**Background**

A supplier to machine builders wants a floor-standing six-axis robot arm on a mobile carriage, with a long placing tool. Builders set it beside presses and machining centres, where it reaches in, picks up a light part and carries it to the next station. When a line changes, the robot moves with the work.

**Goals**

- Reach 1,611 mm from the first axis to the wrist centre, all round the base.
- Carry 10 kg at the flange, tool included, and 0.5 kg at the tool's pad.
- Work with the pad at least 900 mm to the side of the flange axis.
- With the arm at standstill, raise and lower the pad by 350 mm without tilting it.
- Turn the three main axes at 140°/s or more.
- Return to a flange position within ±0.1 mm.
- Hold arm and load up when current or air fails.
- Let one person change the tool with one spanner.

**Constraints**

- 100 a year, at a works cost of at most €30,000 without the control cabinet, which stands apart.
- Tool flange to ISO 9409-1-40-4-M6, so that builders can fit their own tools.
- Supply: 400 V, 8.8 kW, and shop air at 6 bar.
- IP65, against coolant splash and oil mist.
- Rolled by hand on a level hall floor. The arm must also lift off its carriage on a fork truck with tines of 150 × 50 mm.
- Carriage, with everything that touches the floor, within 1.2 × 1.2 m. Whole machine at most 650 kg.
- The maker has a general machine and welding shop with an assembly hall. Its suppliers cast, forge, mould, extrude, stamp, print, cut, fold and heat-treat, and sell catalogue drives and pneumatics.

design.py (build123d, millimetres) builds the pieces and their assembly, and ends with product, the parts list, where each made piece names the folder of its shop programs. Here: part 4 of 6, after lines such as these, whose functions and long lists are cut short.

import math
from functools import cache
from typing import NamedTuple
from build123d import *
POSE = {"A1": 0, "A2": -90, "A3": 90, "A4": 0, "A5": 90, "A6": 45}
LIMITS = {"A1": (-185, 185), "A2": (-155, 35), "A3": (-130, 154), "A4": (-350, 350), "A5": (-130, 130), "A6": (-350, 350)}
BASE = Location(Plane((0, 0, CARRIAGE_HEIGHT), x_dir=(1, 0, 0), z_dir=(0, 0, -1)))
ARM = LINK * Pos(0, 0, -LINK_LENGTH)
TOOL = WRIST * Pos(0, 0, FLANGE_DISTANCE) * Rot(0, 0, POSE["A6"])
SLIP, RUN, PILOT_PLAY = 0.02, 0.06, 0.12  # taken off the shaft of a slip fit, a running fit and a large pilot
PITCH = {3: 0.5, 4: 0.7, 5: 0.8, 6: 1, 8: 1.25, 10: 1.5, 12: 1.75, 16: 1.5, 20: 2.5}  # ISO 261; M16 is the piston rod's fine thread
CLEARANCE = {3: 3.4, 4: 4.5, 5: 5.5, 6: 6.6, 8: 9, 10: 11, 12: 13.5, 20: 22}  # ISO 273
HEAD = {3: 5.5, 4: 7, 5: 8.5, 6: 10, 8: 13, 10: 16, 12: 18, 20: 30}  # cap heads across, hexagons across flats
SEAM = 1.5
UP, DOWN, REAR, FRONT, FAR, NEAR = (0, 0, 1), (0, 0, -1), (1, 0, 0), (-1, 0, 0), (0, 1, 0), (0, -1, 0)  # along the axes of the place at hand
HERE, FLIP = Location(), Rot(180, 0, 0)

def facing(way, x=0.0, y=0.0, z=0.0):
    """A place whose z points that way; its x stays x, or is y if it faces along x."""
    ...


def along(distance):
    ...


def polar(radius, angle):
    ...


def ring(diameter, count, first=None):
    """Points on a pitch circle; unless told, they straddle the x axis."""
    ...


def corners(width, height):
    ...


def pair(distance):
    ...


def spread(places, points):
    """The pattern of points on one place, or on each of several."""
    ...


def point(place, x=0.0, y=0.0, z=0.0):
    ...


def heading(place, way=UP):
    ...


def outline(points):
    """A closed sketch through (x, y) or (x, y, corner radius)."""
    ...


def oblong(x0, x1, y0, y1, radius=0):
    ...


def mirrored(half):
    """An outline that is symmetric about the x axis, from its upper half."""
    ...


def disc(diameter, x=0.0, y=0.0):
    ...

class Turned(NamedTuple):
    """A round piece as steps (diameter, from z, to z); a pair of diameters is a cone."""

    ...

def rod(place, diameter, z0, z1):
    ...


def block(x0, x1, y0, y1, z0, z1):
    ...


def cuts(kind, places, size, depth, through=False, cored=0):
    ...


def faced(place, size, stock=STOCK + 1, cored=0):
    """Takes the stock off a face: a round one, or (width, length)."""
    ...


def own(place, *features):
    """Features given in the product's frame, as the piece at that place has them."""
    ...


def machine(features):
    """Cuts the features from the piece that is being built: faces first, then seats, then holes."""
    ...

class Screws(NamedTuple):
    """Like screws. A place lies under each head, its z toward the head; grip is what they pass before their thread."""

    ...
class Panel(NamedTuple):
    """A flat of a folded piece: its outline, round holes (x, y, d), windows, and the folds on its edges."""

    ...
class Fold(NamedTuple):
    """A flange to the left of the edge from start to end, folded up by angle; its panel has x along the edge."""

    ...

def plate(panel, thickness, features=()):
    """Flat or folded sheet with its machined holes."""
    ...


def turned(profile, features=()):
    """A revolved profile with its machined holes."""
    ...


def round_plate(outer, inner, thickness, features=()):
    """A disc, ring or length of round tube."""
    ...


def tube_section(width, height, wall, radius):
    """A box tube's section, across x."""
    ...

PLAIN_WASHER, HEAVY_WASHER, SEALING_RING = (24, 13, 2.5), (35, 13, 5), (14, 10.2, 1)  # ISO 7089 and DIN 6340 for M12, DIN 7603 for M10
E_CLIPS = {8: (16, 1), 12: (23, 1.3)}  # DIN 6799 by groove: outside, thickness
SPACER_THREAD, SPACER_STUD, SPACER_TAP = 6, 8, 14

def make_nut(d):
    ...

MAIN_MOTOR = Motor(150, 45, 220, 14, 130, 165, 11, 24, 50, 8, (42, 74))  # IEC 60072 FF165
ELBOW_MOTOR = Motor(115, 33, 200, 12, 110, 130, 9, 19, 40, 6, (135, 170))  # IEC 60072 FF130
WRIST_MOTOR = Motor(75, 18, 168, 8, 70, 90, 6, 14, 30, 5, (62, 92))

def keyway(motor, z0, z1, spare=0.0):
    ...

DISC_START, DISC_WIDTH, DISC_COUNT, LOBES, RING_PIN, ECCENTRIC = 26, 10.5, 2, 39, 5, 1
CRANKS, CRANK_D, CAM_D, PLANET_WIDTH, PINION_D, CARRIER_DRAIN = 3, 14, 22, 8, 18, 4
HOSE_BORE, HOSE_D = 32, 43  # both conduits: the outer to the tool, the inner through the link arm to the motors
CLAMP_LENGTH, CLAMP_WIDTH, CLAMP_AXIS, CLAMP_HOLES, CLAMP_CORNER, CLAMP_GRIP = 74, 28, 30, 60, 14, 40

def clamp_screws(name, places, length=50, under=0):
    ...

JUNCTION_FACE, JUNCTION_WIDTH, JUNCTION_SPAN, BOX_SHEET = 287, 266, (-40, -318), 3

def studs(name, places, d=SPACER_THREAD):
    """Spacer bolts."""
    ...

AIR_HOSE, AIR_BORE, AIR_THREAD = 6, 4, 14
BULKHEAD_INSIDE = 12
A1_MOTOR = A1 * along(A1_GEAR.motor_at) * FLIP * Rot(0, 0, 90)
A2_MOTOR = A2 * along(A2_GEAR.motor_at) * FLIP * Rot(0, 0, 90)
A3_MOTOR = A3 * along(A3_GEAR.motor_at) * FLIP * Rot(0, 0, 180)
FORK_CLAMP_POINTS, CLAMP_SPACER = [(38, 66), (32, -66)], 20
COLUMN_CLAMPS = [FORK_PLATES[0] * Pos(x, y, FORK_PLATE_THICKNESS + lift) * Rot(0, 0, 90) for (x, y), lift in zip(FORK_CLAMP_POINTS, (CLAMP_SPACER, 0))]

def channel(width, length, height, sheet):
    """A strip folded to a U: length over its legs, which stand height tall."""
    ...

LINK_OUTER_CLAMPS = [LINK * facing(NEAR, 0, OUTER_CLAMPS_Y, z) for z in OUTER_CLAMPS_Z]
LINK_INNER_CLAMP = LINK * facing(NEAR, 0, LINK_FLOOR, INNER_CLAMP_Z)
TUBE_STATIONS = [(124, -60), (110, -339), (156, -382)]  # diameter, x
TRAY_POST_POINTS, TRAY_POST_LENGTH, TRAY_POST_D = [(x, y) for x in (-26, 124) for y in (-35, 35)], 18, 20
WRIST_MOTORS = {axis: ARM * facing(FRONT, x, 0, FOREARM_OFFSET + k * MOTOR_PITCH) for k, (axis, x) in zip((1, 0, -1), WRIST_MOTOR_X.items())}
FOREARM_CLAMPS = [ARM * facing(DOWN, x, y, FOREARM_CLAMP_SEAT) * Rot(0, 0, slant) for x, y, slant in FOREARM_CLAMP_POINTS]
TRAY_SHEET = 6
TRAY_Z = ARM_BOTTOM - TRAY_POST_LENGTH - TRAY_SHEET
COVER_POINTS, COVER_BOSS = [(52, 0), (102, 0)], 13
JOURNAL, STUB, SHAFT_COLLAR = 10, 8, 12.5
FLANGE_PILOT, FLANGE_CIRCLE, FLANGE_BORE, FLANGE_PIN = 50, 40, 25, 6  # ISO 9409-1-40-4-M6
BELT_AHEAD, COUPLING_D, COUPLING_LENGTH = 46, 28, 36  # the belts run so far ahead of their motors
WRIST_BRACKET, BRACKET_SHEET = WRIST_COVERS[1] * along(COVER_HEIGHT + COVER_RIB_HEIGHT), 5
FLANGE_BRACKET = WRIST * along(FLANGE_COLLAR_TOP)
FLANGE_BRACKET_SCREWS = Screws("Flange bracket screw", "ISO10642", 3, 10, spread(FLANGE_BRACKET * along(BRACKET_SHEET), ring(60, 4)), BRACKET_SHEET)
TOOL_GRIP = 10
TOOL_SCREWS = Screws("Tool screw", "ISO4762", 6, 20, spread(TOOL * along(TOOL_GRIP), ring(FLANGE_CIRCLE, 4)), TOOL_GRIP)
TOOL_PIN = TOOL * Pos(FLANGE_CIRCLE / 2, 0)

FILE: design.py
def make_coupling():
    front, back = -13, COUPLING_LENGTH - 13
    with BuildPart() as coupling:
        revolve(Turned([(COUPLING_D, front, -4), (COUPLING_D - 4, -4, 4), (COUPLING_D, 4, back)], [(JOURNAL, front, 0), (WRIST_MOTOR.shaft, 0, back)]).section(), Axis.Z)
        add(keyway(WRIST_MOTOR, 0, back, 0.3), mode=Mode.SUBTRACT)
    return coupling.part


# ================================================================ Hose package (origin on A3)
RETRACTOR_X, RETRACTOR_Y, RETRACTOR_CHAMFER, RETRACTOR_HEIGHT = (-196, 330), (-72, 298), (87, 75, 115), 102
END_BLOCK, HOOD_SHEET, TRAY_TONGUE = 40, 2, (352, 80)
GUARD_START, GUARD_RADIUS, GUARD_ANGLE, GUARD_LEG = -273, 48, 72, 74
HOSE_LEGS_Y, HOSE_DROP, FIXED_CLAMP_X = (0, 240), CLAMP_SPACER + CLAMP_AXIS, -112  # the two legs of the loop
OUTLET_D, OUTLET_LENGTH, OUTLET_BORE = 70, 26, 56
HOSE_ENTRY_D, HOSE_ENTRY_Y = 80, 234  # the conduit comes in at a slant
HOOD_POST_POINTS, TRAY_TIE_POINTS, BLOCK_SCREWS_Y = [(x, y) for x in (-90, 235) for y in (-56, 282)], [(-52, 150), (84, 150)], (-56, 150, 284)
TUNNEL_AT, TUNNEL_SIZE = (-128, 110), (40, 100, 81)
SPRING_D, SPRING_WIRE, SPRING_COILS, SPRING_FREE, SPRING_FITTED = 52, 4, 24, 535, 415
SLIDER_SPAN, SLIDER_BACK, SLIDER_GUIDE, SPRING_SEAT = (-36, 44), 10, 58, 95  # the loop runs round the slider, so it pays out twice the travel
GUIDE_SPACING, GUIDE_RISE, GUIDE_D, SLIDER_TRAVEL, MANDREL_D, MANDREL_THREAD, MANDREL_ROOT = 100, 34, 10, 255, 40, 12, 28
ROD_SUPPORT, GUIDE_SEATS = (120, 25, 20), (22, 12)  # the guide rods lie in blind holes at both ends

TRAY = ARM * along(TRAY_Z)
HOOD = TRAY * along(-RETRACTOR_HEIGHT)
BLOCK_BACK = RETRACTOR_X[0] + END_BLOCK
END_BLOCK_AT = TRAY * facing(REAR, RETRACTOR_X[0], 0, -HOSE_DROP)
SPRING = END_BLOCK_AT * Pos(sum(HOSE_LEGS_Y) / 2, 0, END_BLOCK)
SLIDER_GAP = SPRING_FITTED - SPRING_SEAT
SLIDER = SPRING * along(SLIDER_GAP)
GUIDE_RODS = spread(SPRING * Pos(0, GUIDE_RISE), pair(GUIDE_SPACING))

GUIDE_LENGTH = SLIDER_GAP + SLIDER_GUIDE
ROD_SUPPORT_AT = SPRING * Pos(0, HOSE_DROP - ROD_SUPPORT[1] / 2, GUIDE_LENGTH)
FIXED_CLAMP = TRAY * facing(DOWN, FIXED_CLAMP_X, HOSE_LEGS_Y[1], -CLAMP_SPACER) * Rot(0, 0, 90)
HOOD_POSTS = studs("Tie post", [TRAY * facing(DOWN, x, y) for x, y in HOOD_POST_POINTS])
TRAY_TIE_POSTS = studs("Short tie post", spread(TRAY * along(TRAY_SHEET), TRAY_TIE_POINTS))
BLOCK_POINTS = [*[(RETRACTOR_X[0] + END_BLOCK / 2, y) for y in BLOCK_SCREWS_Y],
                *[(BLOCK_BACK + GUIDE_LENGTH + ROD_SUPPORT[2] / 2, sum(HOSE_LEGS_Y) / 2 + y) for y, _ in pair(GUIDE_SPACING / 2)]]
BLOCK_SCREWS = Screws("End block screw", "ISO7380", 6, 20, spread(TRAY * along(TRAY_SHEET), BLOCK_POINTS), TRAY_SHEET)
HOOD_SCREWS = Screws("Hood screw", "ISO7380", 6, 12, [p * along(RETRACTOR_HEIGHT) for p in HOOD_POSTS.places], HOOD_SHEET)


def retractor_plan(front, inset):
    (_, rear), (near, far), (cut_x, cut_near, cut_far) = RETRACTOR_X, RETRACTOR_Y, RETRACTOR_CHAMFER
    rear, near, far = rear - inset, near + inset, far - inset
    return [(front, far), (rear - cut_x, far), (rear, far - cut_far), (rear, near + cut_near), (rear - cut_x, near), (front, near)]


def tray_panel():
    """The floor of the retraction box, with the guard that curves down to the forearm."""
    plan, half = retractor_plan(RETRACTOR_X[0], 0), -RETRACTOR_Y[0]
    tongue = [(RETRACTOR_X[1], TRAY_TONGUE[1]), (*TRAY_TONGUE, 4), (TRAY_TONGUE[0], plan[3][1], 4)]
    guard = Panel(oblong(0, 2 * half, 0, GUARD_LEG), [(half, GUARD_LEG + 52, TUBE_STATIONS[1][0] + 26)])
    edge = [(GUARD_START, -half), (GUARD_START, half)]
    return Panel([*plan[:3], *tongue, *plan[3:5], *edge, (RETRACTOR_X[0], half, 6)], [(x, y, CLEARANCE[6]) for x, y in TRAY_POST_POINTS + BLOCK_POINTS],
                 folds=[Fold(*edge, GUARD_ANGLE, GUARD_RADIUS, guard)])


def hood_panel():
    plan = retractor_plan(BLOCK_BACK + 0.5, 2 * HOOD_SHEET)
    edges = [(Fold(a, b, 0, 0, None).edge(), math.dist(a, b) - HOOD_SHEET) for a, b in zip(plan, plan[1:])]
    sides = [Fold(point(edge, HOOD_SHEET / 2)[:2], point(edge, HOOD_SHEET / 2 + length)[:2], 90, HOOD_SHEET,
                  Panel(oblong(0, length, 0, RETRACTOR_HEIGHT - 2 * HOOD_SHEET - 0.5))) for edge, length in edges]
    return Panel(plan, [(x, y, CLEARANCE[6]) for x, y in HOOD_POST_POINTS], folds=sides)


TRAY_CUTS = own(TRAY, HOOD_POSTS.tapped(through=TRAY_SHEET), TRAY_TIE_POSTS.tapped(through=TRAY_SHEET))
TRAY_POST = Turned([(TRAY_POST_D, 0, TRAY_POST_LENGTH)], [(CLEARANCE[6], 0, TRAY_POST_LENGTH)])
CABLE_TUNNEL = channel(*TUNNEL_SIZE, BOX_SHEET)
END_BLOCK_OUTLINE = oblong(*RETRACTOR_Y, HOSE_DROP - RETRACTOR_HEIGHT, HOSE_DROP)
OUTLET_GROOVE = (OUTLET_D - 9, 4.5, 9.5)
OUTLET_HOLE = facing(NEAR, 0, HOSE_DROP - RETRACTOR_HEIGHT, sum(OUTLET_GROOVE[1:]) / 2)
OUTLET_WALL = RETRACTOR_HEIGHT - HOSE_DROP - OUTLET_GROOVE[0] / 2
OUTLET_SCREW = Screws("Outlet screw", "ISO4026", 4, 20, [END_BLOCK_AT * OUTLET_HOLE * along(20 - OUTLET_WALL)], 0)
END_BLOCK_CUTS = [*cuts("seat", FLIP, OUTLET_D - 6, 14), *cuts("recess", FLIP, OUTLET_BORE + 5, END_BLOCK, True),
                  *cuts("recess", facing(DOWN, HOSE_ENTRY_Y), HOSE_ENTRY_D, END_BLOCK, True), *cuts("tap", OUTLET_HOLE, OUTLET_SCREW.d, OUTLET_WALL, True),
                  *own(END_BLOCK_AT, BLOCK_SCREWS.first(3).tapped(), cuts("ream", GUIDE_RODS, GUIDE_D, GUIDE_SEATS[0]), cuts("tap", SPRING, MANDREL_THREAD, MANDREL_ROOT + 3))]
ROD_SUPPORT_CUTS = own(ROD_SUPPORT_AT, BLOCK_SCREWS.first(2, 3).tapped(), cuts("ream", [p * along(GUIDE_LENGTH) * FLIP for p in GUIDE_RODS], GUIDE_D, GUIDE_SEATS[1]),
                       cuts("face", ROD_SUPPORT_AT * facing(NEAR, 0, -ROD_SUPPORT[1] / 2, ROD_SUPPORT[2] / 2), (MANDREL_D, ROD_SUPPORT[2] + 4), 5))
SPRING_MANDREL = Turned([(MANDREL_THREAD, -MANDREL_ROOT, 0), (MANDREL_D, 0, SPRING_FITTED - SLIDER_TRAVEL)], grooves=[(9.4, -4, 0)])
MANDREL_THREADS = [(MANDREL_THREAD, -MANDREL_ROOT, -4)]
HOSE_OUTLET = Turned([(OUTLET_D, -OUTLET_LENGTH, 0), (OUTLET_D - 6 - RUN, 0, 13)],
                     [((OUTLET_D - 3, OUTLET_BORE + 3), -OUTLET_LENGTH, -14), ((OUTLET_BORE + 3, OUTLET_BORE), -14, 0), (OUTLET_BORE, 0, 10), ((OUTLET_BORE, OUTLET_BORE + 4), 10, 13)],
                     [OUTLET_GROOVE])
GUIDE_ROD = Turned([(GUIDE_D, -GUIDE_SEATS[0], GUIDE_LENGTH + GUIDE_SEATS[1] - 0.5)])
SLIDER_R, SLIDER_STEP = (HOSE_LEGS_Y[1] - HOSE_LEGS_Y[0] - HOSE_D) / 2 - 1, 2 * (SLIDER_SPAN[1] - GUIDE_RISE)
SPRING_SLIDER_CUTS = [*cuts("face", facing(FAR, 0, SLIDER_SPAN[1], SLIDER_GUIDE + 25), (2 * SLIDER_R, 50), SLIDER_STEP), *cuts("recess", FLIP, SPRING_D + 5, SPRING_SEAT),
                      *cuts("drill", spread(facing(DOWN, 0, GUIDE_RISE), pair(GUIDE_SPACING)), GUIDE_D + 0.3, SLIDER_GUIDE, True)]


def slider_plan():
    return (disc(2 * SLIDER_R, 0, SLIDER_BACK) & outline(oblong(-SLIDER_R, SLIDER_R, SLIDER_BACK, 2 * SLIDER_R))) + outline(oblong(-SLIDER_R, SLIDER_R, 0, SLIDER_BACK))


def make_retractor_tray():
    return plate(tray_panel(), TRAY_SHEET, TRAY_CUTS)


def make_retractor_hood():
    return plate(hood_panel(), HOOD_SHEET)


def make_tray_post():
    return turned(TRAY_POST)


def make_cable_tunnel():
    return plate(CABLE_TUNNEL, BOX_SHEET)


def make_end_block():
    return plate(Panel(END_BLOCK_OUTLINE), END_BLOCK, END_BLOCK_CUTS)


def make_hose_outlet():
    return turned(HOSE_OUTLET)


def make_spring_mandrel():
    return turned(SPRING_MANDREL)


def make_guide_rod():
    return turned(GUIDE_ROD)


def make_rod_support():
    return plate(Panel(corners(*ROD_SUPPORT[:2])), ROD_SUPPORT[2], ROD_SUPPORT_CUTS)


def make_spring_slider():
    with BuildPart() as slider:
        extrude(facing(NEAR, y=SLIDER_SPAN[1]) * slider_plan(), SLIDER_SPAN[1] - SLIDER_SPAN[0], dir=NEAR)
        machine(SPRING_SLIDER_CUTS)
    return slider.part


def make_retractor_spring():
    return round_plate(SPRING_D, SPRING_D - 2 * SPRING_WIRE, SPRING_FITTED)


STRAP_X, STRAP_ARM, STRAP_SPAN, STRAP_LEG = -150, 25, (8, 44), 84  # the arm's reach and half width; the strap across and up
STRAP_TILT, STRAP_TAB, STRAP_SEAT, STRAP_TAB_HALF, STRAP_TIE_SLOT = 20, 46, 28, 38, (58, 84, 34, 39)
STRAP_MID = (STRAP_SPAN[1] - STRAP_SPAN[0]) / 2
WRIST_TAB = Fold((STRAP_ARM + STRAP_LEG, STRAP_SPAN[1]), (STRAP_ARM + STRAP_LEG, STRAP_SPAN[0]), 90 - STRAP_TILT, BRACKET_SHEET,
                 Panel([(0, 0), (2 * STRAP_MID, 0), *[(STRAP_MID + side * STRAP_TAB_HALF, y, 3) for side, y in ((1, 13), (1, STRAP_TAB), (-1, STRAP_TAB), (-1, 13))]]))
WRIST_LEG = Fold((STRAP_X, -STRAP_ARM), (STRAP_X, STRAP_ARM), 90, BRACKET_SHEET,
                 Panel([(0, 0), (2 * STRAP_ARM, 0), (2 * STRAP_ARM, STRAP_SPAN[0], 4), WRIST_TAB.end, WRIST_TAB.start, (0, STRAP_SPAN[1], 30)],
                       windows=[oblong(*STRAP_TIE_SLOT, 2)], folds=[WRIST_TAB]))
WRIST_HOSE_BRACKET = Panel(mirrored([(STRAP_X, STRAP_ARM), (COVER_POINTS[1][0] + 18, STRAP_ARM, 15)]), [(x, y, CLEARANCE[5]) for x, y in COVER_POINTS], folds=[WRIST_LEG])
WRIST_CLAMP = WRIST_BRACKET * WRIST_LEG.beyond(BRACKET_SHEET) * WRIST_TAB.beyond(BRACKET_SHEET) * Pos(STRAP_MID, STRAP_SEAT) * FLIP
RING_HALF, RING_REACH, RING_TILT, RING_LEG, RING_SEAT = 38, 73, 15, 44, 28
FLANGE_LEG = Fold((-RING_REACH, -RING_HALF), (-RING_REACH, RING_HALF), RING_TILT - 90, BRACKET_SHEET, Panel([(0, 0), (2 * RING_HALF, 0), (2 * RING_HALF, RING_LEG, 4), (0, RING_LEG, 4)]))
FLANGE_HOSE_BRACKET = Panel(mirrored([(-RING_REACH, RING_HALF), (RING_HALF, RING_HALF, RING_HALF - 1)]), [(0, 0, FLANGE_PILOT + 0.5)], folds=[FLANGE_LEG])
FLANGE_CLAMP = FLANGE_BRACKET * FLANGE_LEG.beyond(BRACKET_SHEET) * Pos(RING_HALF, RING_SEAT, BRACKET_SHEET)  # empty: the conduit ends at the wrist clamp
HOSE_CLAMPS = [COLUMN_CLAMPS[0], *LINK_OUTER_CLAMPS, FOREARM_CLAMPS[0], FIXED_CLAMP, WRIST_CLAMP, FLANGE_CLAMP]
RAISED_CLAMPS = [COLUMN_CLAMPS[0], FIXED_CLAMP]
CABLE_CLAMPS = [COLUMN_CLAMPS[1], LINK_INNER_CLAMP, FOREARM_CLAMPS[1]]
CLAMP_SCREWS = clamp_screws("Clamp screw", CABLE_CLAMPS[1:] + HOSE_CLAMPS[1:4])
LONG_CLAMP_SCREWS = clamp_screws("Long clamp screw", RAISED_CLAMPS, 65, CLAMP_SPACER)
SHORT_CLAMP_SCREWS = clamp_screws("Short clamp screw", [WRIST_CLAMP, FLANGE_CLAMP, CABLE_CLAMPS[0]], 45)  # the last pair ends inside the fork plate, clear of its pad
TRAY_CUTS += own(TRAY, LONG_CLAMP_SCREWS.first(2, 2).tapped(through=TRAY_SHEET))
WRIST_HOSE_BRACKET_CUTS = own(WRIST_BRACKET, SHORT_CLAMP_SCREWS.first(2).tapped(through=BRACKET_SHEET))
FLANGE_HOSE_BRACKET_CUTS = own(FLANGE_BRACKET, SHORT_CLAMP_SCREWS.first(2, 2).tapped(through=BRACKET_SHEET), FLANGE_BRACKET_SCREWS.clear())


def make_wrist_hose_bracket():
    return plate(WRIST_HOSE_BRACKET, BRACKET_SHEET, WRIST_HOSE_BRACKET_CUTS)


def make_flange_hose_bracket():
    return plate(FLANGE_HOSE_BRACKET, BRACKET_SHEET, FLANGE_HOSE_BRACKET_CUTS)


# ================================================================ Parallelogram tool (z out of the flange face, the boom toward -x)
ADAPTER_D, ADAPTER_HUB, ADAPTER_TOP, POST_DISC, DISC_SHEET = 106, 54, 43, 150, 2
SPINDLE_D, SPINDLE_SPIGOT, SPINDLE_PIN, SPINDLE_PIN_POINTS = 34, 20, 4, ring(27, 4, 0)
DRAW_BAR_THREAD, DRAW_BAR_LENGTH, DRAW_BAR_TOP, DRAW_TUBE = 12, 250, 265, (24, 14)  # one nut between the uprights frees the whole tool from its adapter
FOOT_Z, TOOL_PLATE, SLEEVE_D, SLEEVE_WALL, PLATFORM_Z, POST_TOP = 79, 10, 65, 2.5, 238, 507
POST_WIDTH, UPRIGHT_DEPTH, UPRIGHT_FLANGE, UPRIGHT_WALL, CHEEK, CHEEK_GAP = 72, 18, 10, 3, 3, 74
PIVOT_Z, PIVOT_SPACING, BAR_LENGTH, TAIL, MID_LINK_AT, BAR_ANGLE = 482, 110, 560, 135, 114, 11
BAR_WIDTH, UPPER_BAR_HEIGHT, LOWER_BAR_HEIGHT, BAR_WALL, BAR_RADIUS, BAR_END, TAIL_END = 50, 50, 40, 1.5, 3, 22, 27
PIN_D, TAIL_PIN_D, BUSH_D, TAIL_BUSH_D, BUSH_COLLAR, TAIL_BUSH_COLLAR, SIDE_PLAY = 10, 16, 16, 22, 22, 38, 0.2
LUG_X, LUG_Z, LUG_WIDTH, LUG_GAP, MID_LINK_WIDTH, MID_LINK_END = 84, 117, 46, 41, 44, 20
END_PLATE = [(-96, 28), (20, 28, 16), (20, -132, 16), (-22, -132, 6), (-96, -52)]  # from the pin of the upper bar
SWIVEL_X, SWIVEL_BLOCK, SWIVEL_SPAN, SWIVEL_D, SWIVEL_BOSS, SWIVEL_BOSS_HEIGHT, SWIVEL_DISC = -70, 52, (-44, 28), 25, 37, 21, 135
ARM_HEIGHT, ARM_LENGTH, ARM_BACK, ARM_PLUG = 83, 256, 24, 4  # the swivel arm
BENT_D, BENT_WALL, BENT_RADIUS, BENT_ANGLE, BENT_STRAIGHTS = 32, 1.5, 80, 35, (156, 80, 24)
HEAD_D, HEAD_FLANGE, HEAD_BODY, HEAD_BODY_TOP, HEAD_COLLAR, HEAD_NECK, HEAD_NECK_LENGTH, HEAD_PAD = 63, 10, 44, 40, 17, 28, 33, 5
CYLINDER_BORE, CYLINDER_STROKE, CYLINDER_ROD, CYLINDER_CAP, CYLINDER_TIES = 63, 100, 20, 75, 56.5  # ISO 15552
CYLINDER_EYE, CAP_LENGTH, CYLINDER_LENGTH, PISTON_OUT, ROD_EYE_WIDTH = 32, 30, 221, 4, 21
ROD_SHOULDER, ROD_THREAD, ROD_THREAD_LENGTH = 190 + CYLINDER_STROKE + PISTON_OUT, 16, 32  # ISO 15552: XD and the stroke, KK, AM
ROD_EYE_SHANK, ROD_EYE_HEAD, CAP_STUD_X, CAP_STUD_LENGTH = 22, 30, -24, 55
LINE_GUIDES_Z, LINE_GUIDE_THICKNESS, TIE_EYES_Z, TIE_EYE_D, TIE_EYE_WIDTH = (112, 221), 8, (114, 229), 16, 6

FOOT_EYE_X = -25  # the lines wind round the spindle from here
PLATFORM_TOP = PLATFORM_Z + TOOL_PLATE
CHEEK_OUT, LUG_OUT = CHEEK_GAP / 2 + CHEEK, LUG_GAP / 2 + TOOL_PLATE
UPPER_BAR, LOWER_BAR = (TOOL * along(z) * Rot(0, BAR_ANGLE, 0) for z in (PIVOT_Z, PIVOT_Z - PIVOT_SPACING))
BAR_PIVOTS = (0, -MID_LINK_AT, -BAR_LENGTH)
PIVOTS = [bar * facing(NEAR, x) for x in BAR_PIVOTS for bar in (UPPER_BAR, LOWER_BAR)]
CYLINDER_PIVOTS = [TOOL * facing(NEAR, LUG_X, 0, LUG_Z), UPPER_BAR * facing(NEAR, TAIL)]
MID_LINK, END_LINK = (UPPER_BAR * Pos(x, 0) * Rot(0, -BAR_ANGLE, 0) for x in BAR_PIVOTS[1:])
TAIL_X, TAIL_RISE = polar(TAIL, -BAR_ANGLE)
CYLINDER_SPAN = math.hypot(TAIL_X - LUG_X, PIVOT_Z + TAIL_RISE - LUG_Z)
CYLINDER = TOOL * Pos(LUG_X, 0, LUG_Z) * Rot(0, math.degrees(math.asin((TAIL_X - LUG_X) / CYLINDER_SPAN)), 0)
CYLINDER_PORTS = [CYLINDER * facing(NEAR, -8, -CYLINDER_CAP / 2, CYLINDER_EYE + z) for z in (CAP_LENGTH / 2, CYLINDER_LENGTH - CAP_LENGTH / 2)]
FLOW_VALVES = [port * Rot(0, 0, turn) for port, turn in zip(CYLINDER_PORTS, (-50, 50))]
END_SWITCHES = [CYLINDER * Pos(-CYLINDER_TIES / 2, CYLINDER_TIES / 2, CYLINDER_EYE + CYLINDER_LENGTH / 2 + z) for z in (-CYLINDER_STROKE / 2, CYLINDER_STROKE / 2)]
SWITCH_SIZE, SWITCH_LENGTH, SWITCH_SOCKET = (-7, 20, -1, 9), 28, facing(FAR, 13, 17)
SWIVEL = END_LINK * Pos(SWIVEL_X, 0)
SWIVEL_SEAT = SWIVEL_SPAN[1] + SWIVEL_BOSS_HEIGHT
SWIVEL_ARM = SWIVEL * along(ARM_HEIGHT)
BENT_TUBE = SWIVEL_ARM * Pos(ARM_BACK - ARM_LENGTH, 0)
BENDS = (BENT_ANGLE, 90 - BENT_ANGLE)


def bent_stations():
    """The ends of the bent tube's straights; each place has its -x along the tube."""
    stations = [HERE]
    for straight, angle in zip(BENT_STRAIGHTS, (*BENDS, 0)):
        stations.append(stations[-1] * Pos(-straight, 0))
        stations.append(stations[-1] * along(BENT_RADIUS) * Rot(0, angle, 0) * along(-BENT_RADIUS))
    return stations[:-1]


TOOL_HEAD = BENT_TUBE * bent_stations()[-1] * Rot(0, -90, 0)
HEAD_TOP = HEAD_BODY_TOP + HEAD_COLLAR + HEAD_NECK_LENGTH + HEAD_PAD
SPINDLE_DOWELS = spread(TOOL * along(ADAPTER_TOP), SPINDLE_PIN_POINTS)
DRAW_BAR = Screws("Draw bar", "ROD", DRAW_BAR_THREAD, DRAW_BAR_LENGTH, [TOOL * along(DRAW_BAR_TOP)], DRAW_BAR_TOP - ADAPTER_TOP + 11)
DRAW_TUBE_TOP = PLATFORM_TOP + 1
BOSS_PROUD, SWIVEL_PLAY, THRUST_DISC = 0.5, 0.2, (66, 30.5, DISC_SHEET)  # the screw and washer keep the spindle in its boss, and carry it when it hangs
SWIVEL_END = SWIVEL_SPAN[0] - BOSS_PROUD - SWIVEL_PLAY
SWIVEL_WASHER = SWIVEL * facing(DOWN, z=SWIVEL_END)
SWIVEL_SCREW = Screws("Swivel screw", "ISO4762", 12, 25, [SWIVEL_WASHER * along(HEAVY_WASHER[2])], HEAVY_WASHER[2])
# Two set screws clamp the swivel where it was set. They bear in a groove, so their marks stay off the journal.
LOCK_Z, LOCK_GROOVE, LOCK_ANGLES = SWIVEL_SEAT - SWIVEL_BOSS_HEIGHT / 2, SWIVEL_D - 1, (180, 300)
LOCK_AXES = [SWIVEL * Rot(0, 0, angle) * facing(REAR, z=LOCK_Z) for angle in LOCK_ANGLES]
SWIVEL_LOCKS = Screws("Swivel set screw", "ISO4026", 6, 8, [p * along(LOCK_GROOVE / 2 + 8) for p in LOCK_AXES], 0)
HEAD_ROOM, HEAD_FLOOR, HEAD_SCREW_SEAT, PAD_ROOM = 40, 4, 61, 23
HEAD_SCREW = Screws("Head screw", "ISO4762", 5, 65, [TOOL_HEAD * along(HEAD_SCREW_SEAT)], HEAD_SCREW_SEAT - HEAD_FLOOR)


def cheeks(place):
    """A side view's place on either side of the bars."""
    return [place * facing(NEAR, y=y) for y in (-CHEEK_GAP / 2, CHEEK_OUT)]


TOOL_ADAPTER = Turned([(ADAPTER_D, -8, 2), (ADAPTER_HUB, 2, ADAPTER_TOP)])
TOOL_ADAPTER_CUTS = own(TOOL, cuts("seat", TOOL * facing(DOWN, z=-8), FLANGE_PILOT, 8), cuts("ream", TOOL_PIN * FLIP, FLANGE_PIN, 8), TOOL_SCREWS.clear(sunk=ADAPTER_TOP - TOOL_GRIP),
                        cuts("bore", TOOL * along(ADAPTER_TOP), SPINDLE_SPIGOT, 11), DRAW_BAR.tapped(through=ADAPTER_TOP - 11), cuts("ream", SPINDLE_DOWELS, SPINDLE_PIN, 6))
SPINDLE_SEAT = ADAPTER_TOP + DISC_SHEET
POST_SPINDLE = Turned([(SPINDLE_SPIGOT - SLIP, ADAPTER_TOP - 10, SPINDLE_SEAT), (SPINDLE_D, SPINDLE_SEAT, FOOT_Z + TOOL_PLATE)],
                      [(CLEARANCE[DRAW_BAR_THREAD], ADAPTER_TOP - 10, FOOT_Z + TOOL_PLATE)])
DRAW_TUBE_PROFILE = Turned(*[[(d, FOOT_Z + TOOL_PLATE, DRAW_TUBE_TOP)] for d in DRAW_TUBE])
POST_SPINDLE_CUTS = own(TOOL, cuts("ream", [p * along(DISC_SHEET) * FLIP for p in SPINDLE_DOWELS], SPINDLE_PIN, 8))
POST_DISC_PANEL = (POST_DISC, SPINDLE_SPIGOT + 0.3, DISC_SHEET)
POST_DISC_CUTS = cuts("drill", spread(along(DISC_SHEET), SPINDLE_PIN_POINTS), SPINDLE_PIN + 0.2, DISC_SHEET, True)
POST_FOOT = Panel(mirrored([(-POST_WIDTH / 2 - 2, POST_WIDTH / 2, POST_WIDTH / 2 - 1), (LUG_X + LUG_WIDTH / 2, POST_WIDTH / 2, 2)]), [(0, 0, SPINDLE_D + 0.2)])
PLATFORM = Panel(corners(POST_WIDTH, CHEEK_GAP + 2 * UPRIGHT_DEPTH), [(0, 0, DRAW_TUBE[0] + 0.5)])
# Two seat valves behind the post shut both rooms of the cylinder whenever their coils are off
HOLDING_VALVE = TOOL * Pos(15, CHEEK_GAP / 2 + UPRIGHT_DEPTH, PLATFORM_Z + TOOL_PLATE / 2)
VALVE_BODY, VALVE_DEPTH, VALVE_COIL = (-21, 41, -9, 31), 20, (17, 32)  # x and z; diameter and height
VALVE_INLETS = [facing(DOWN, x, VALVE_DEPTH / 2, VALVE_BODY[2]) for x in (7, -7)]
VALVE_OUTLETS = [facing(NEAR, 33, 0, z) for z in (9, 23)]
VALVE_SOCKET = facing(FAR, 20, VALVE_DEPTH + 8, 18)
VALVE_SCREWS = Screws("Holding valve screw", "ISO4762", 4, 30, spread(HOLDING_VALVE * facing(FAR, y=VALVE_DEPTH), pair(32)), VALVE_DEPTH)
PLATFORM_CUTS = [*cuts("drill", facing(NEAR, 0, -CHEEK_GAP / 2 - UPRIGHT_DEPTH, TOOL_PLATE / 2), 4, 8), *own(TOOL * along(PLATFORM_Z), VALVE_SCREWS.tapped())]
STRIP_HALF, STRIP_SHEET, STRIP_SEAT, STRIP_LEDGE = POST_WIDTH / 2 - UPRIGHT_FLANGE, 1.5, 14.5, 9
UPRIGHT_LENGTH, LEDGE_BACK = POST_TOP - PLATFORM_TOP, STRIP_SEAT - UPRIGHT_WALL
UPRIGHT_SECTION = [(x, y) for y, x in mirrored([
    (0, POST_WIDTH / 2), (UPRIGHT_DEPTH, POST_WIDTH / 2), (UPRIGHT_DEPTH, STRIP_HALF), (STRIP_SEAT, STRIP_HALF), (STRIP_SEAT, STRIP_HALF - STRIP_LEDGE),
    (LEDGE_BACK, STRIP_HALF - STRIP_LEDGE), (LEDGE_BACK, POST_WIDTH / 2 - UPRIGHT_WALL), (CHEEK, POST_WIDTH / 2 - UPRIGHT_WALL)])]
STRIP_HOLES = corners(2 * STRIP_HALF - STRIP_LEDGE - 1, UPRIGHT_LENGTH - 30)
COVER_STRIP = Panel(corners(2 * STRIP_HALF - 0.6, UPRIGHT_LENGTH - 1), [(x, y, CLEARANCE[3]) for x, y in STRIP_HOLES])
UPRIGHTS = [TOOL * Rot(0, 0, turn) * Pos(0, CHEEK_GAP / 2, PLATFORM_TOP) for turn in (0, 180)]
COVER_STRIPS = [p * facing(FAR, 0, STRIP_SEAT, UPRIGHT_LENGTH / 2) for p in UPRIGHTS]
STRIP_SCREWS = Screws("Cover strip screw", "ISO7380", 3, 5, spread([p * along(STRIP_SHEET) for p in COVER_STRIPS], STRIP_HOLES), STRIP_SHEET)
UPRIGHT_CUTS = [*cuts("ream", [facing(NEAR, z=PIVOT_Z - PLATFORM_TOP - drop) for drop in (0, PIVOT_SPACING)], PIN_D, CHEEK, True),
                *own(UPRIGHTS[0], STRIP_SCREWS.first(4).tapped(through=UPRIGHT_WALL))]
LUG_DROP = FOOT_Z + TOOL_PLATE - LUG_Z
CYLINDER_LUG = Panel([(-LUG_WIDTH / 2, LUG_DROP), (LUG_WIDTH / 2, LUG_DROP), (LUG_WIDTH / 2, 18, 17), (-LUG_WIDTH / 2, 18, 17)])
CYLINDER_LUG_CUTS = cuts("ream", along(TOOL_PLATE), TAIL_PIN_D, TOOL_PLATE, True)
CHEEK_CUTS = cuts("ream", [Pos(0, -drop, CHEEK) for drop in (0, PIVOT_SPACING)], PIN_D, CHEEK, True)
MID_LINK_PANEL = Panel(oblong(-MID_LINK_WIDTH / 2, MID_LINK_WIDTH / 2, -PIVOT_SPACING - MID_LINK_END, MID_LINK_END, 18))
LINE_GUIDE_HOLE = (22, -38)
LINE_GUIDE = Panel([(-14, -48, 2), (36, -48, 2), (36, -20, 2), (-14, -20)], [(0, 0, SLEEVE_D + 0.1)])
LINE_GUIDE_CUTS = cuts("drill", Pos(*LINE_GUIDE_HOLE, LINE_GUIDE_THICKNESS), 12, LINE_GUIDE_THICKNESS, True)
TIE_EYES = [*[TOOL * facing(NEAR, -(SLEEVE_D + TIE_EYE_D) / 2, TIE_EYE_WIDTH / 2, z) for z in TIE_EYES_Z],
            UPPER_BAR * facing(NEAR, TAIL - 6, TIE_EYE_WIDTH / 2, (UPPER_BAR_HEIGHT + TIE_EYE_D) / 2),
            TOOL * facing(REAR, FOOT_EYE_X - TIE_EYE_WIDTH / 2, 0, FOOT_Z - TIE_EYE_D / 2)]


def make_tool_adapter():
    return turned(TOOL_ADAPTER, TOOL_ADAPTER_CUTS)


def make_post_disc():
    return round_plate(*POST_DISC_PANEL, POST_DISC_CUTS)


def make_post_spindle():
    return turned(POST_SPINDLE, POST_SPINDLE_CUTS)


def make_post_foot():
    return plate(POST_FOOT, TOOL_PLATE)


def make_post_sleeve():
    return round_plate(SLEEVE_D, SLEEVE_D - 2 * SLEEVE_WALL, PLATFORM_Z - FOOT_Z - TOOL_PLATE)


def make_post_platform():
    return plate(PLATFORM, TOOL_PLATE, PLATFORM_CUTS)


def make_draw_tube():
    return turned(DRAW_TUBE_PROFILE)


def make_upright():
    return plate(Panel(UPRIGHT_SECTION), POST_TOP - PLATFORM_TOP, UPRIGHT_CUTS)


def make_cover_strip():
    return plate(COVER_STRIP, STRIP_SHEET)


def make_cylinder_lug():
    return plate(CYLINDER_LUG, TOOL_PLATE, CYLINDER_LUG_CUTS)


def make_line_guide():
    return plate(LINE_GUIDE, LINE_GUIDE_THICKNESS, LINE_GUIDE_CUTS)


def make_tie_eye():
    return round_plate(TIE_EYE_D, TIE_EYE_D / 2, TIE_EYE_WIDTH)


BAR_CUTS = cuts("ream", [facing(NEAR, x, -BAR_WIDTH / 2) for x in BAR_PIVOTS], BUSH_D, BAR_WIDTH, True)
UPPER_BAR_CUTS = BAR_CUTS + cuts("ream", facing(NEAR, TAIL, -BAR_WIDTH / 2), TAIL_BUSH_D, BAR_WIDTH, True)
ROD_SLOT = oblong(TAIL - 42, TAIL + 24, -15, 15, 9)
TAIL_ROUND = 16


def bar(height, start, end):
    extrude(Pos(start, 0) * tube_section(BAR_WIDTH, height, BAR_WALL, BAR_RADIUS), end - start)


def tail_side():
    return outline(mirrored([(-BAR_LENGTH - 2 * BAR_END, UPPER_BAR_HEIGHT / 2), (TAIL + TAIL_END, UPPER_BAR_HEIGHT / 2, TAIL_ROUND)]))


def make_upper_bar():
    with BuildPart() as upper:
        bar(UPPER_BAR_HEIGHT, -BAR_LENGTH - BAR_END, TAIL + TAIL_END)
        extrude(facing(NEAR) * tail_side(), BAR_WIDTH, both=True, mode=Mode.INTERSECT)
        extrude(outline(ROD_SLOT), -UPPER_BAR_HEIGHT, mode=Mode.SUBTRACT)
        machine(UPPER_BAR_CUTS)
    return upper.part


def make_lower_bar():
    with BuildPart() as lower:
        bar(LOWER_BAR_HEIGHT, -BAR_LENGTH - BAR_END, BAR_END)
        machine(BAR_CUTS)
    return lower.part


def make_mid_link():
    return plate(MID_LINK_PANEL, CHEEK, CHEEK_CUTS)


def make_end_plate():
    return plate(Panel(END_PLATE), CHEEK, CHEEK_CUTS)


BAR_BUSH = Turned([(BUSH_D + 0.08, BAR_WIDTH / 2 - 8, BAR_WIDTH / 2), (BUSH_COLLAR, BAR_WIDTH / 2, CHEEK_GAP / 2 - SIDE_PLAY)], [(PIN_D, BAR_WIDTH / 2 - 8, CHEEK_GAP / 2 - SIDE_PLAY)])
TAIL_BUSH = Turned([(TAIL_BUSH_D + 0.08, ROD_EYE_WIDTH / 2 + SIDE_PLAY, BAR_WIDTH / 2), (TAIL_BUSH_COLLAR, BAR_WIDTH / 2, LUG_OUT)], [(TAIL_PIN_D, ROD_EYE_WIDTH / 2 + SIDE_PLAY, LUG_OUT)])


def make_bar_bush():
    return turned(BAR_BUSH)


def make_tail_bush():
    return turned(TAIL_BUSH)


def pin(diameter, half, groove):
    """A headed pin with a DIN 6799 groove."""
    start = half + SIDE_PLAY
    return Turned([(diameter + 5, -half - 3, -half), (diameter - RUN, -half, half + 5)], grooves=[(groove, start, start + E_CLIPS[groove][1] + 0.05)])


PIVOT_PIN, CYLINDER_PIN = pin(PIN_D, CHEEK_OUT, 8), pin(TAIL_PIN_D, LUG_OUT, 12)


def make_pivot_pin():
    return turned(PIVOT_PIN)


def make_cylinder_pin():
    return turned(CYLINDER_PIN)


CAP_TOP = CYLINDER_EYE + CYLINDER_LENGTH
BARREL_START, BARREL_END = CYLINDER_EYE + CAP_LENGTH, CAP_TOP - CAP_LENGTH
PORT_D, PORT_PITCH, PORT_DEPTH, VALVE_HEIGHT, VALVE_REACH = 16.66, 1.337, 8, 14, 18  # G3/8

def make_cylinder_barrel():
    cap = outline([(x, y, 6) for x, y in corners(CYLINDER_CAP, CYLINDER_CAP)])
    ports = [CYLINDER.inverse() * p for p in CYLINDER_PORTS]
    with BuildPart() as barrel:
        extrude(facing(NEAR) * outline([(-16, 23), (-16, -16, 15.5), (16, -16, 15.5), (16, 23)]), LUG_GAP / 2 - 0.5, both=True)
        for z0, z1 in ((23, CYLINDER_EYE - SEAM), (CYLINDER_EYE, BARREL_START), (BARREL_END, CAP_TOP)):
            extrude(along(z0) * cap, z1 - z0)
        add([rod(HERE, CYLINDER_CAP - SEAM, CYLINDER_EYE - SEAM, CYLINDER_EYE), rod(Pos(CAP_STUD_X, 0), 6, CAP_TOP, CAP_TOP + CAP_STUD_LENGTH)])
        add(Pos(CAP_STUD_X, 0, CAP_TOP + CAP_STUD_LENGTH - 20) * make_nut(6))
        add([rod(Pos(x, y), 13, z - 4, z + 4) - rod(Pos(x, y), 10, z - 4, z + 4) for x, y in corners(CYLINDER_TIES, CYLINDER_TIES) for z in (23, CAP_TOP)], mode=Mode.SUBTRACT)
        add([rod(HERE, CYLINDER_BORE + 5, BARREL_START, BARREL_END), rod(HERE, 32, BARREL_END, CAP_TOP + 22)])
        add([rod(Pos(x, y), 8, BARREL_START, BARREL_END) for x, y in corners(CYLINDER_TIES, CYLINDER_TIES)])
        add([rod(p * Pos(22, 0), 8, 0, 3) for p in ports])
        add(rod(facing(NEAR), TAIL_PIN_D, -LUG_GAP, LUG_GAP), mode=Mode.SUBTRACT)
        add([rod(HERE, CYLINDER_BORE, BARREL_START, BARREL_END), rod(HERE, 26, BARREL_START - 20, BARREL_END + 20),
             rod(HERE, CYLINDER_ROD + RUN, BARREL_END, CYLINDER_SPAN)], mode=Mode.SUBTRACT)
        add([rod(p, d, -depth, 0) for p in ports for d, depth in ((PORT_D, PORT_DEPTH + 2), (6, CYLINDER_CAP / 2))], mode=Mode.SUBTRACT)
    return barrel.part


def make_cylinder_rod():
    piston = BARREL_START + PISTON_OUT
    with BuildPart() as ram:
        add([rod(HERE, CYLINDER_BORE - RUN, piston, BARREL_END - CYLINDER_STROKE + PISTON_OUT), rod(HERE, CYLINDER_ROD, piston, ROD_SHOULDER)])
        add(rod(HERE, ROD_THREAD, ROD_SHOULDER, ROD_SHOULDER + ROD_THREAD_LENGTH))
    return ram.part


# The eye is shorter than that of ISO 8139, and is screwed home against the rod's shoulder.
EYE_START, EYE_END = round(CYLINDER_SPAN) - ROD_EYE_HEAD // 2, round(CYLINDER_SPAN) + ROD_EYE_HEAD // 2
ROD_EYE = Turned([(ROD_EYE_SHANK, ROD_SHOULDER, EYE_START), (ROD_EYE_HEAD, EYE_START, EYE_END)])
EYE_SIDES = [facing(way, z=CYLINDER_SPAN) * along(ROD_EYE_WIDTH / 2) for way in (NEAR, FAR)]
ROD_EYE_CUTS = [*[cut for side in EYE_SIDES for cut in faced(side, (ROD_EYE_HEAD + 4, ROD_EYE_HEAD + 2), 5)], *cuts("ream", EYE_SIDES[1], TAIL_PIN_D, ROD_EYE_WIDTH, True)]
ROD_EYE_THREAD = cuts("tap", facing(DOWN, z=ROD_SHOULDER), ROD_THREAD, ROD_THREAD_LENGTH + 1.5 * PITCH[ROD_THREAD])


def make_rod_eye():
    return turned(ROD_EYE, ROD_EYE_CUTS + ROD_EYE_THREAD)


VALVE_MOUTH = facing(FRONT, -VALVE_REACH, 0, VALVE_HEIGHT)


def make_flow_valve():
    with BuildPart() as valve:
        add([rod(HERE, PORT_D, -PORT_DEPTH, 0), rod(HERE, PORT_D + 3, 0, VALVE_HEIGHT + 7), rod(VALVE_MOUTH, AIR_HOSE + 6, -VALVE_REACH, 0)])
        add([rod(HERE, 7, -PORT_DEPTH, VALVE_HEIGHT + 4), rod(VALVE_MOUTH, AIR_HOSE, -VALVE_REACH, 0)], mode=Mode.SUBTRACT)
    return valve.part


def make_holding_valve():
    """Drawn open."""
    left, right, bottom, top = VALVE_BODY
    with BuildPart() as valve:
        add(block(left, right, 0, VALVE_DEPTH, bottom, top))
        add([rod(Pos((left + right) / 2 + x, VALVE_DEPTH / 2, top), VALVE_COIL[0], 0, VALVE_COIL[1]) for x, _ in pair(VALVE_DEPTH + 4)])
        add(rod(VALVE_SOCKET, 11, -8, 0) - rod(VALVE_SOCKET, 8, -7, 0))
        for inlet, outlet in zip(VALVE_INLETS, VALVE_OUTLETS):
            x, y, z = outlet.position - inlet.position
            add([rod(inlet, AIR_HOSE, -8, 0), rod(inlet, AIR_BORE + 1, -z - 3, 0), rod(outlet, AIR_HOSE, y - 3, 0)], mode=Mode.SUBTRACT)
            add(rod(facing(REAR, *inlet.position + (0, 0, z)), AIR_BORE, 0, x), mode=Mode.SUBTRACT)
        machine(own(HOLDING_VALVE, VALVE_SCREWS.clear()))
    return valve.part


def make_end_switch():
    """Its clip closes round a tie rod."""
    with BuildPart() as switch:
        with BuildSketch():
            add([outline(oblong(*SWITCH_SIZE, 1)), disc(14)])
            add([disc(8), disc(CYLINDER_BORE + 5, CYLINDER_TIES / 2, -CYLINDER_TIES / 2), outline(oblong(-9, 0, -0.5, 0.5))], mode=Mode.SUBTRACT)
        extrude(amount=SWITCH_LENGTH / 2, both=True)
        add(rod(SWITCH_SOCKET, 11, -8, 0) - rod(SWITCH_SOCKET, 8, -7, 0))
    return switch.part


SWIVEL_BLOCK_HEIGHT = SWIVEL_SPAN[1] - SWIVEL_SPAN[0]
SWIVEL_BLOCK_CUTS = [*cuts("bore", along(SWIVEL_BLOCK_HEIGHT), SWIVEL_D + 7, SWIVEL_BLOCK_HEIGHT, True),
                     *cuts("face", facing(FRONT, -SWIVEL_BLOCK / 2, 0, SWIVEL_BLOCK_HEIGHT - 8), (CHEEK_GAP, 3), 0.7)]
SWIVEL_POCKET, SWIVEL_POCKET_DEPTH = [(x, y, 10.5) for x, y in corners(SWIVEL_BLOCK - 6, SWIVEL_BLOCK_HEIGHT - 12)], CHEEK_GAP / 2 + 0.5
SWIVEL_POCKETS = [facing(way, z=SWIVEL_BLOCK_HEIGHT / 2) * along(CHEEK_GAP / 2) for way in (NEAR, FAR)]
BOSS_END = -SWIVEL_BLOCK_HEIGHT - BOSS_PROUD
BOSS_PRESS = 0.08  # this fit alone carries the torque of the swivel's lock
SWIVEL_BOSS_PROFILE = Turned([(SWIVEL_D + 7 + BOSS_PRESS, BOSS_END, 0), (SWIVEL_BOSS, 0, SWIVEL_BOSS_HEIGHT)], [(SWIVEL_D, BOSS_END, SWIVEL_BOSS_HEIGHT)])
SWIVEL_BOSS_CUTS = own(SWIVEL * along(SWIVEL_SPAN[1]), cuts("tap", [p * along(SWIVEL_BOSS / 2) for p in LOCK_AXES], SWIVEL_LOCKS.d, (SWIVEL_BOSS - SWIVEL_D) / 2 + 1, True))
SWIVEL_TOP = ARM_HEIGHT + LOWER_BAR_HEIGHT / 2 + 3
SWIVEL_SPINDLE = Turned([(SWIVEL_D - 2 * RUN, SWIVEL_END, SWIVEL_SEAT + 1), (THRUST_DISC[1] - 0.5, SWIVEL_SEAT + 1, SWIVEL_SEAT + DISC_SHEET),
                         (SWIVEL_D - RUN, SWIVEL_SEAT + DISC_SHEET, SWIVEL_TOP)], grooves=[(LOCK_GROOVE, LOCK_Z - SWIVEL_LOCKS.d / 2, LOCK_Z + SWIVEL_LOCKS.d / 2)])
SPINDLE_BORE = (18, 115)  # for lightness
SWIVEL_SPINDLE_CUTS = own(SWIVEL, SWIVEL_SCREW.tapped()) + cuts("drill", along(SWIVEL_TOP), *SPINDLE_BORE)
SWIVEL_ARM_CUTS = cuts("drill", along(LOWER_BAR_HEIGHT / 2), SWIVEL_D, LOWER_BAR_HEIGHT, True)
ARM_END_PLATE = Panel([(x, y, BAR_RADIUS) for x, y in corners(BAR_WIDTH, LOWER_BAR_HEIGHT)], [(0, 0, BENT_D + 0.2)])


def make_swivel_block():
    with BuildPart() as swivel_block:
        extrude(outline(corners(SWIVEL_BLOCK, CHEEK_GAP)), SWIVEL_BLOCK_HEIGHT)
        for side in SWIVEL_POCKETS:
            extrude(side * outline(SWIVEL_POCKET), -SWIVEL_POCKET_DEPTH, mode=Mode.SUBTRACT)
        machine(SWIVEL_BLOCK_CUTS)
    return swivel_block.part


def make_swivel_boss():
    return turned(SWIVEL_BOSS_PROFILE, SWIVEL_BOSS_CUTS)


def make_swivel_spindle():
    return turned(SWIVEL_SPINDLE, SWIVEL_SPINDLE_CUTS)


def make_thrust_disc():
    return round_plate(*THRUST_DISC)


def make_swivel_disc():
    return round_plate(SWIVEL_DISC, SWIVEL_D + 0.2, DISC_SHEET)


def make_swivel_arm():
    with BuildPart() as arm:
        bar(LOWER_BAR_HEIGHT, ARM_BACK - ARM_LENGTH, ARM_BACK)
        machine(SWIVEL_ARM_CUTS)
    return arm.part


def make_arm_end_plate():
    return plate(ARM_END_PLATE, ARM_PLUG)


def make_bent_tube():
    stations = bent_stations()
    with BuildPart() as tube:
        with BuildLine():
            for k, (a, b) in enumerate(zip(stations, stations[1:])):
                if k % 2:
                    TangentArc(a.position, b.position, tangent=-Plane(a).x_dir)
                else:
                    Line(a.position, b.position)
        with BuildSketch(Plane.YZ):
            Circle(BENT_D / 2)
            Circle(BENT_D / 2 - BENT_WALL, mode=Mode.SUBTRACT)
        sweep()
    return tube.part


HEAD_SPIGOT = 20
HEAD_BODY_PROFILE = Turned([(BENT_D - 2 * BENT_WALL - 0.3, -16, 0), (HEAD_D, 0, HEAD_FLANGE), (HEAD_BODY, HEAD_FLANGE, HEAD_BODY_TOP)])
HEAD_BODY_CUTS = cuts("recess", along(HEAD_BODY_TOP), HEAD_ROOM, HEAD_BODY_TOP - HEAD_FLOOR) + own(TOOL_HEAD, HEAD_SCREW.tapped())
COLLAR_TOP = HEAD_BODY_TOP + HEAD_COLLAR
HEAD_COLLAR_PROFILE = Turned([(HEAD_D, HEAD_BODY_TOP - 2, COLLAR_TOP)],
                             [(HEAD_BODY + 0.1, HEAD_BODY_TOP - 2, HEAD_BODY_TOP), (HEAD_ROOM, HEAD_BODY_TOP, COLLAR_TOP - 5), (HEAD_SPIGOT, COLLAR_TOP - 5, COLLAR_TOP)])
HEAD_PAD_PROFILE = Turned([(HEAD_SPIGOT - RUN, COLLAR_TOP - 5, COLLAR_TOP), (HEAD_NECK, COLLAR_TOP, HEAD_TOP - HEAD_PAD), (HEAD_D, HEAD_TOP - HEAD_PAD, HEAD_TOP)],
                          [(CLEARANCE[HEAD_SCREW.d], COLLAR_TOP - 5, HEAD_TOP)])
HEAD_PAD_CUTS = cuts("counterbore", along(HEAD_TOP), PAD_ROOM, HEAD_TOP - HEAD_SCREW_SEAT)


def make_head_body():
    return turned(HEAD_BODY_PROFILE, HEAD_BODY_CUTS)


def make_head_collar():
    return turned(HEAD_COLLAR_PROFILE)


def make_head_pad():
    return turned(HEAD_PAD_PROFILE, HEAD_PAD_CUTS)


# ================================================================ Materials, finishes and bought units
S235, C45, TOUGH_STEEL, SHAFT_STEEL, IRON = "mild steel S235", "steel C45", "alloy steel 42CrMo4", "hardened shaft steel", "ductile iron"
A356, ALLOY, ALLOY_7075, PROFILE, SHEET = (f"aluminium {grade}" for grade in ("A356", "6061-T6", "7075-T6", "6063-T6", "5052-H32"))
ACETAL, BARE, BLACKED = "acetal (POM)", "aluminium", "blackened steel"
ORANGE, WHITE, BLACK = "#ff7410 paint", "#f8f8f4 paint", "#141414 paint"
PALE_GREY, LIGHT_GREY, GREY, MID_GREY, MOTOR_GREY = (f"{colour} paint" for colour in ("#dcdcd4", "#c4c4ba", "#9a9a92", "#8a8a8a", "#4a4a46"))

CASTOR_UNIT = "levelling castor, wheel 63, plate 90, pad travel 25, 500 kg"
MAIN_MOTOR_UNIT = "AC servomotor 400 V 3 kW 10 N m with resolver and 24 V brake 22 N m"
ELBOW_MOTOR_UNIT = "AC servomotor 400 V 1.5 kW 5 N m with resolver and 24 V brake 7 N m"
WRIST_MOTOR_UNIT = "AC servomotor 400 V 0.7 kW 1.5 N m with resolver and 24 V brake 1 N m"  # it slips before a gear sees its peak torque
RATIOS = {"A1": 161, "A2": 121, "A3": 121, "A4": 80, "A5": 101, "A6": 50}
A1_UNIT = "cycloidal reducer 1078 N m, 244 across, 161:1, with main bearings and seal, drained through its carrier"
A2_UNIT = "cycloidal reducer 784 N m, 222 across, 121:1, with main bearings and seal"
A3_UNIT = "cycloidal reducer 412 N m, 190 across, 121:1, with main bearings and seal"
A4_UNIT = "strain wave reducer size 25, 80:1, in a slim case to order, with sealed crossed roller bearing"
A5_UNIT = "strain wave reducer size 25, high-torque series, 87 N m, 100:1, in a slim case to order, with sealed crossed roller bearing"
A6_UNIT = "strain wave reducer size 20, 50:1, in a slim case to order, with sealed crossed roller bearing"
IDLER_UNIT, TUBE_BEARING_UNIT = "sealed ball bearing 63802, 15x24x7", "sealed ball bearing 6806, 30x42x7"
CYLINDER_UNIT = "pneumatic cylinder ISO 15552, 63 bore, 100 stroke, cushioned, 10 bar, with rear eye and two 24 V end switches, each on a clip and with an M8 socket"


def made(name, material, finish, threads=None):
    return name, {"folder": name.lower().replace(" ", "_"), "material": material, "finish": finish, **({"threads": threads} if threads else {})}


def bought(name, what, material=None, finish=None, grams=None, threads=None):
    words = {"bought": what, "material": material, "finish": finish, "grams": grams, "threads": threads}
    return name, {word: value for word, value in words.items() if value}


def standard(screws):
    return bought(screws.name, f"{screws.standard} M{screws.d}x{screws.length}")


def lip_seal(seal, grams):
    return bought(seal.name, f"radial shaft seal {seal.shaft}x{seal.outside}x{seal.width}", "rubber FKM", "black rubber", grams)


def snap_ring(snaps):
    name, words = bought(snaps.name, f"snap ring {snaps.size}", "spring steel", BLACKED, round(0.006 * abs(snaps.rim ** 2 - snaps.root ** 2) * snaps.thickness, 1))
    return name, {**words, "flexible": True}


def male(d, start, end, pitch=None):
    return {"male": True, "d": d, "pitch": pitch or PITCH[d], "from": [0, 0, start], "to": [0, 0, end]}


def female(d, start, end, pitch=None):
    return {**male(d, start, end, pitch), "male": False}


def tapped(features, pitch=None):
    return [{"male": False, "d": c.size, "pitch": pitch or PITCH[c.size], "from": point(c.place), "to": point(c.place, z=-c.depth)} for c in features]


def spacer_bolt(length, d=SPACER_THREAD):
    threads = [male(d, 0, -SPACER_STUD), female(d, length, length - SPACER_TAP)]
    return f"hexagon spacer bolt M{d} x {length}", "steel", "zinc steel", round(0.0068 * HEAD[d] ** 2 * length), threads


def held_to(size, *steps):
    """The tolerance of these steps of a turned piece."""
    return {"features": [{"at": [-d / 2, 0, (z0 + z1) / 2], "size": size} for d, z0, z1 in steps]}


def of(name, first, last):
    return [f"{name}-{k}" for k in range(first, last + 1)]


def put(copies, way=None, travel=60):
    return {"put": [copies] if isinstance(copies, str) else copies, **({"from": list(way), "travel": travel} if way else {})}


def drive(screws, first=1, last=None):
    """The step that drives screws of one direction."""
    return put(of(screws.name, first, last or len(screws.places)), heading(screws.places[first - 1]), screws.length + 2)


def aside(name, steps, way, travel):
    """A group that is built on the bench and then fitted."""
    return [{"group": name, "steps": steps}, put(f"@{name}", way, travel)]


def hinge(name, on, moves, place, **words):
    return {"name": name, "type": "hinge", "on": on, "moves": moves, "at": point(place), "axis": heading(place), **words}


def axis(name, on, moves, place, **words):
    return hinge(name, on, moves, place, range=[limit - POSE[name] for limit in LIMITS[name]], **words)


def motor(size, k):
    return [f"{size} motor {part}-{k}" for part in ("stator", "rotor", "housing", "brake", "resolver")]


def cycloid(name):
    parts = {"reducer case": 1, "reducer carrier": 1, "main bearing": 2, "cycloid disc": DISC_COUNT, "crankshaft": CRANKS}
    return [copy for part, count in parts.items() for copy in of(f"{name} {part}", 1, count)]


def wave(name):
    return [f"{name} {part}-1" for part in ("circular spline", "flexspline", "wave generator")]


def bearing(size, k):
    return [f"{size} bearing {side} ring-{k}" for side in ("inner", "outer")]


def earthing(k):
    return [[*of("Bonding stud", 1, 4), "Box earth stud-1"][k - 1], f"Lock washer-{k}", *of("Earth nut", 2 * k - 1, 2 * k)]


# ================================================================ Wiring
# The cabinet stands apart. It feeds, through the plugs on the base:
#   3 x 400 V from six inverters (A1, A2: 7 A, peak 21; A3: 4 A, peak 12; A4 to A6: 2 A, peak 6): Motor inlet, then one screened cable to each motor;
#   24 V, 6 A from the brake outputs, two cores in each motor cable; the brakes close when it is off;
#   24 V, 0.3 A and RS-485: Panel socket-2, then the Resolver board (24 V, 5 V and 3.3 V), which serves each resolver (5 V, 40 mA, 8 kHz) and winding sensor by a screened cable;
#   24 V, 0.1 A and two inputs for the cylinder's end switches: Panel socket-3, then a plug on each switch;
#   24 V, 0.25 A from a brake output: Panel socket-3, then the plug on the Holding valve, which shuts when it is off or the air supply fails;
#   air at 6 bar from a 5/3 valve that is closed at centre: the two Air inlets, then hoses to the Holding valve and on to each Flow valve;
#   earth: the leading contact of the Motor inlet, then leads to the studs on junction box and base, and on across A1 to A3 to column, link arm and arm housing.
#   Each motor also has an earth core; its screen is clamped in the shells of both plugs.
# Each supply is fused in the cabinet. Emergency stop, gate and enabling switch act there on two channels:
# they take the torque off all inverters, drop the brakes, shut the Holding valve and centre the 5/3 valve. The robot works behind a fence.
MOTOR_CABLES = [  # housing, place, motor, plug, mm2, cable diameter, amps, the way its angled plugs lead off
    ("Main motor housing-1", A1_MOTOR, MAIN_MOTOR, "M23 6", 1.5, 10, 7, (0.8, 0.6, 0)), ("Main motor housing-2", A2_MOTOR, MAIN_MOTOR, "M23 6", 1.5, 10, 7, (0.8, 0.6, 0)),
    ("Elbow motor housing-1", A3_MOTOR, ELBOW_MOTOR, "M17 6", 0.75, 8.1, 4, (0, -0.8, -0.6)),
    *[(f"Wrist motor housing-{k}", WRIST_MOTORS[name], WRIST_MOTOR, "M17 6", 0.5, 7.2, 2, None) for name, k in (("A4", 1), ("A5", 3), ("A6", 2))],
]
DATA_NETS, GAUGE_NETS = ["+24V", "GND", "RS485_A", "RS485_B"], ["GAUGE", "GND"]
POWER_PINS = {"U": 1, "V": 2, "PE": 3, "BRAKE+": 4, "BRAKE-": 5, "W": 6}  # the servo insert 5 + PE; its third place is the earth contact, bonded to the shell
SWITCH_PINS = {"brown": 1, "blue": 3, "black": 4}  # M8, IEC 61076-2-104
CORE_COLOURS = ["white", "brown", "green", "yellow", "grey", "pink", "blue", "red"]  # DIN 47100
EARTH_LEADS = {"base": FAR, "column": FAR, "link": UP, "arm": FRONT, "box": UP}  # the way each leaves its stud
LOOP_RADIUS, LOOP_TOP, LOOP_BOTTOM, LOOP_APEX = 167, 70, 360, 200  # the rolling loop of A1


def resolver_nets(k):
    return [f"EXC{k}", "GND", f"SIN{k}+", f"SIN{k}-", f"COS{k}+", f"COS{k}-", f"TEMP{k}", "GND", "SCREEN"]


def end(copy, kind, place, **words):
    return {"on": copy, "by": kind, "at": point(place), "out": heading(place), "row": heading(place, REAR), **words}


def hold(place, way=FAR, **words):
    return {"at": point(place), "along": heading(place, way), **words}


def in_drum(angle, depth):
    return BASE * Rot(0, 0, angle) * Pos(LOOP_RADIUS, 0, -depth)


def way(place, *points):
    return [point(place, *p) for p in points]


def run(cover, *via):
    return {"via": list(via), "cover": cover}


def behind(bulkhead):
    return bulkhead * along(-BULKHEAD_INSIDE) * FLIP
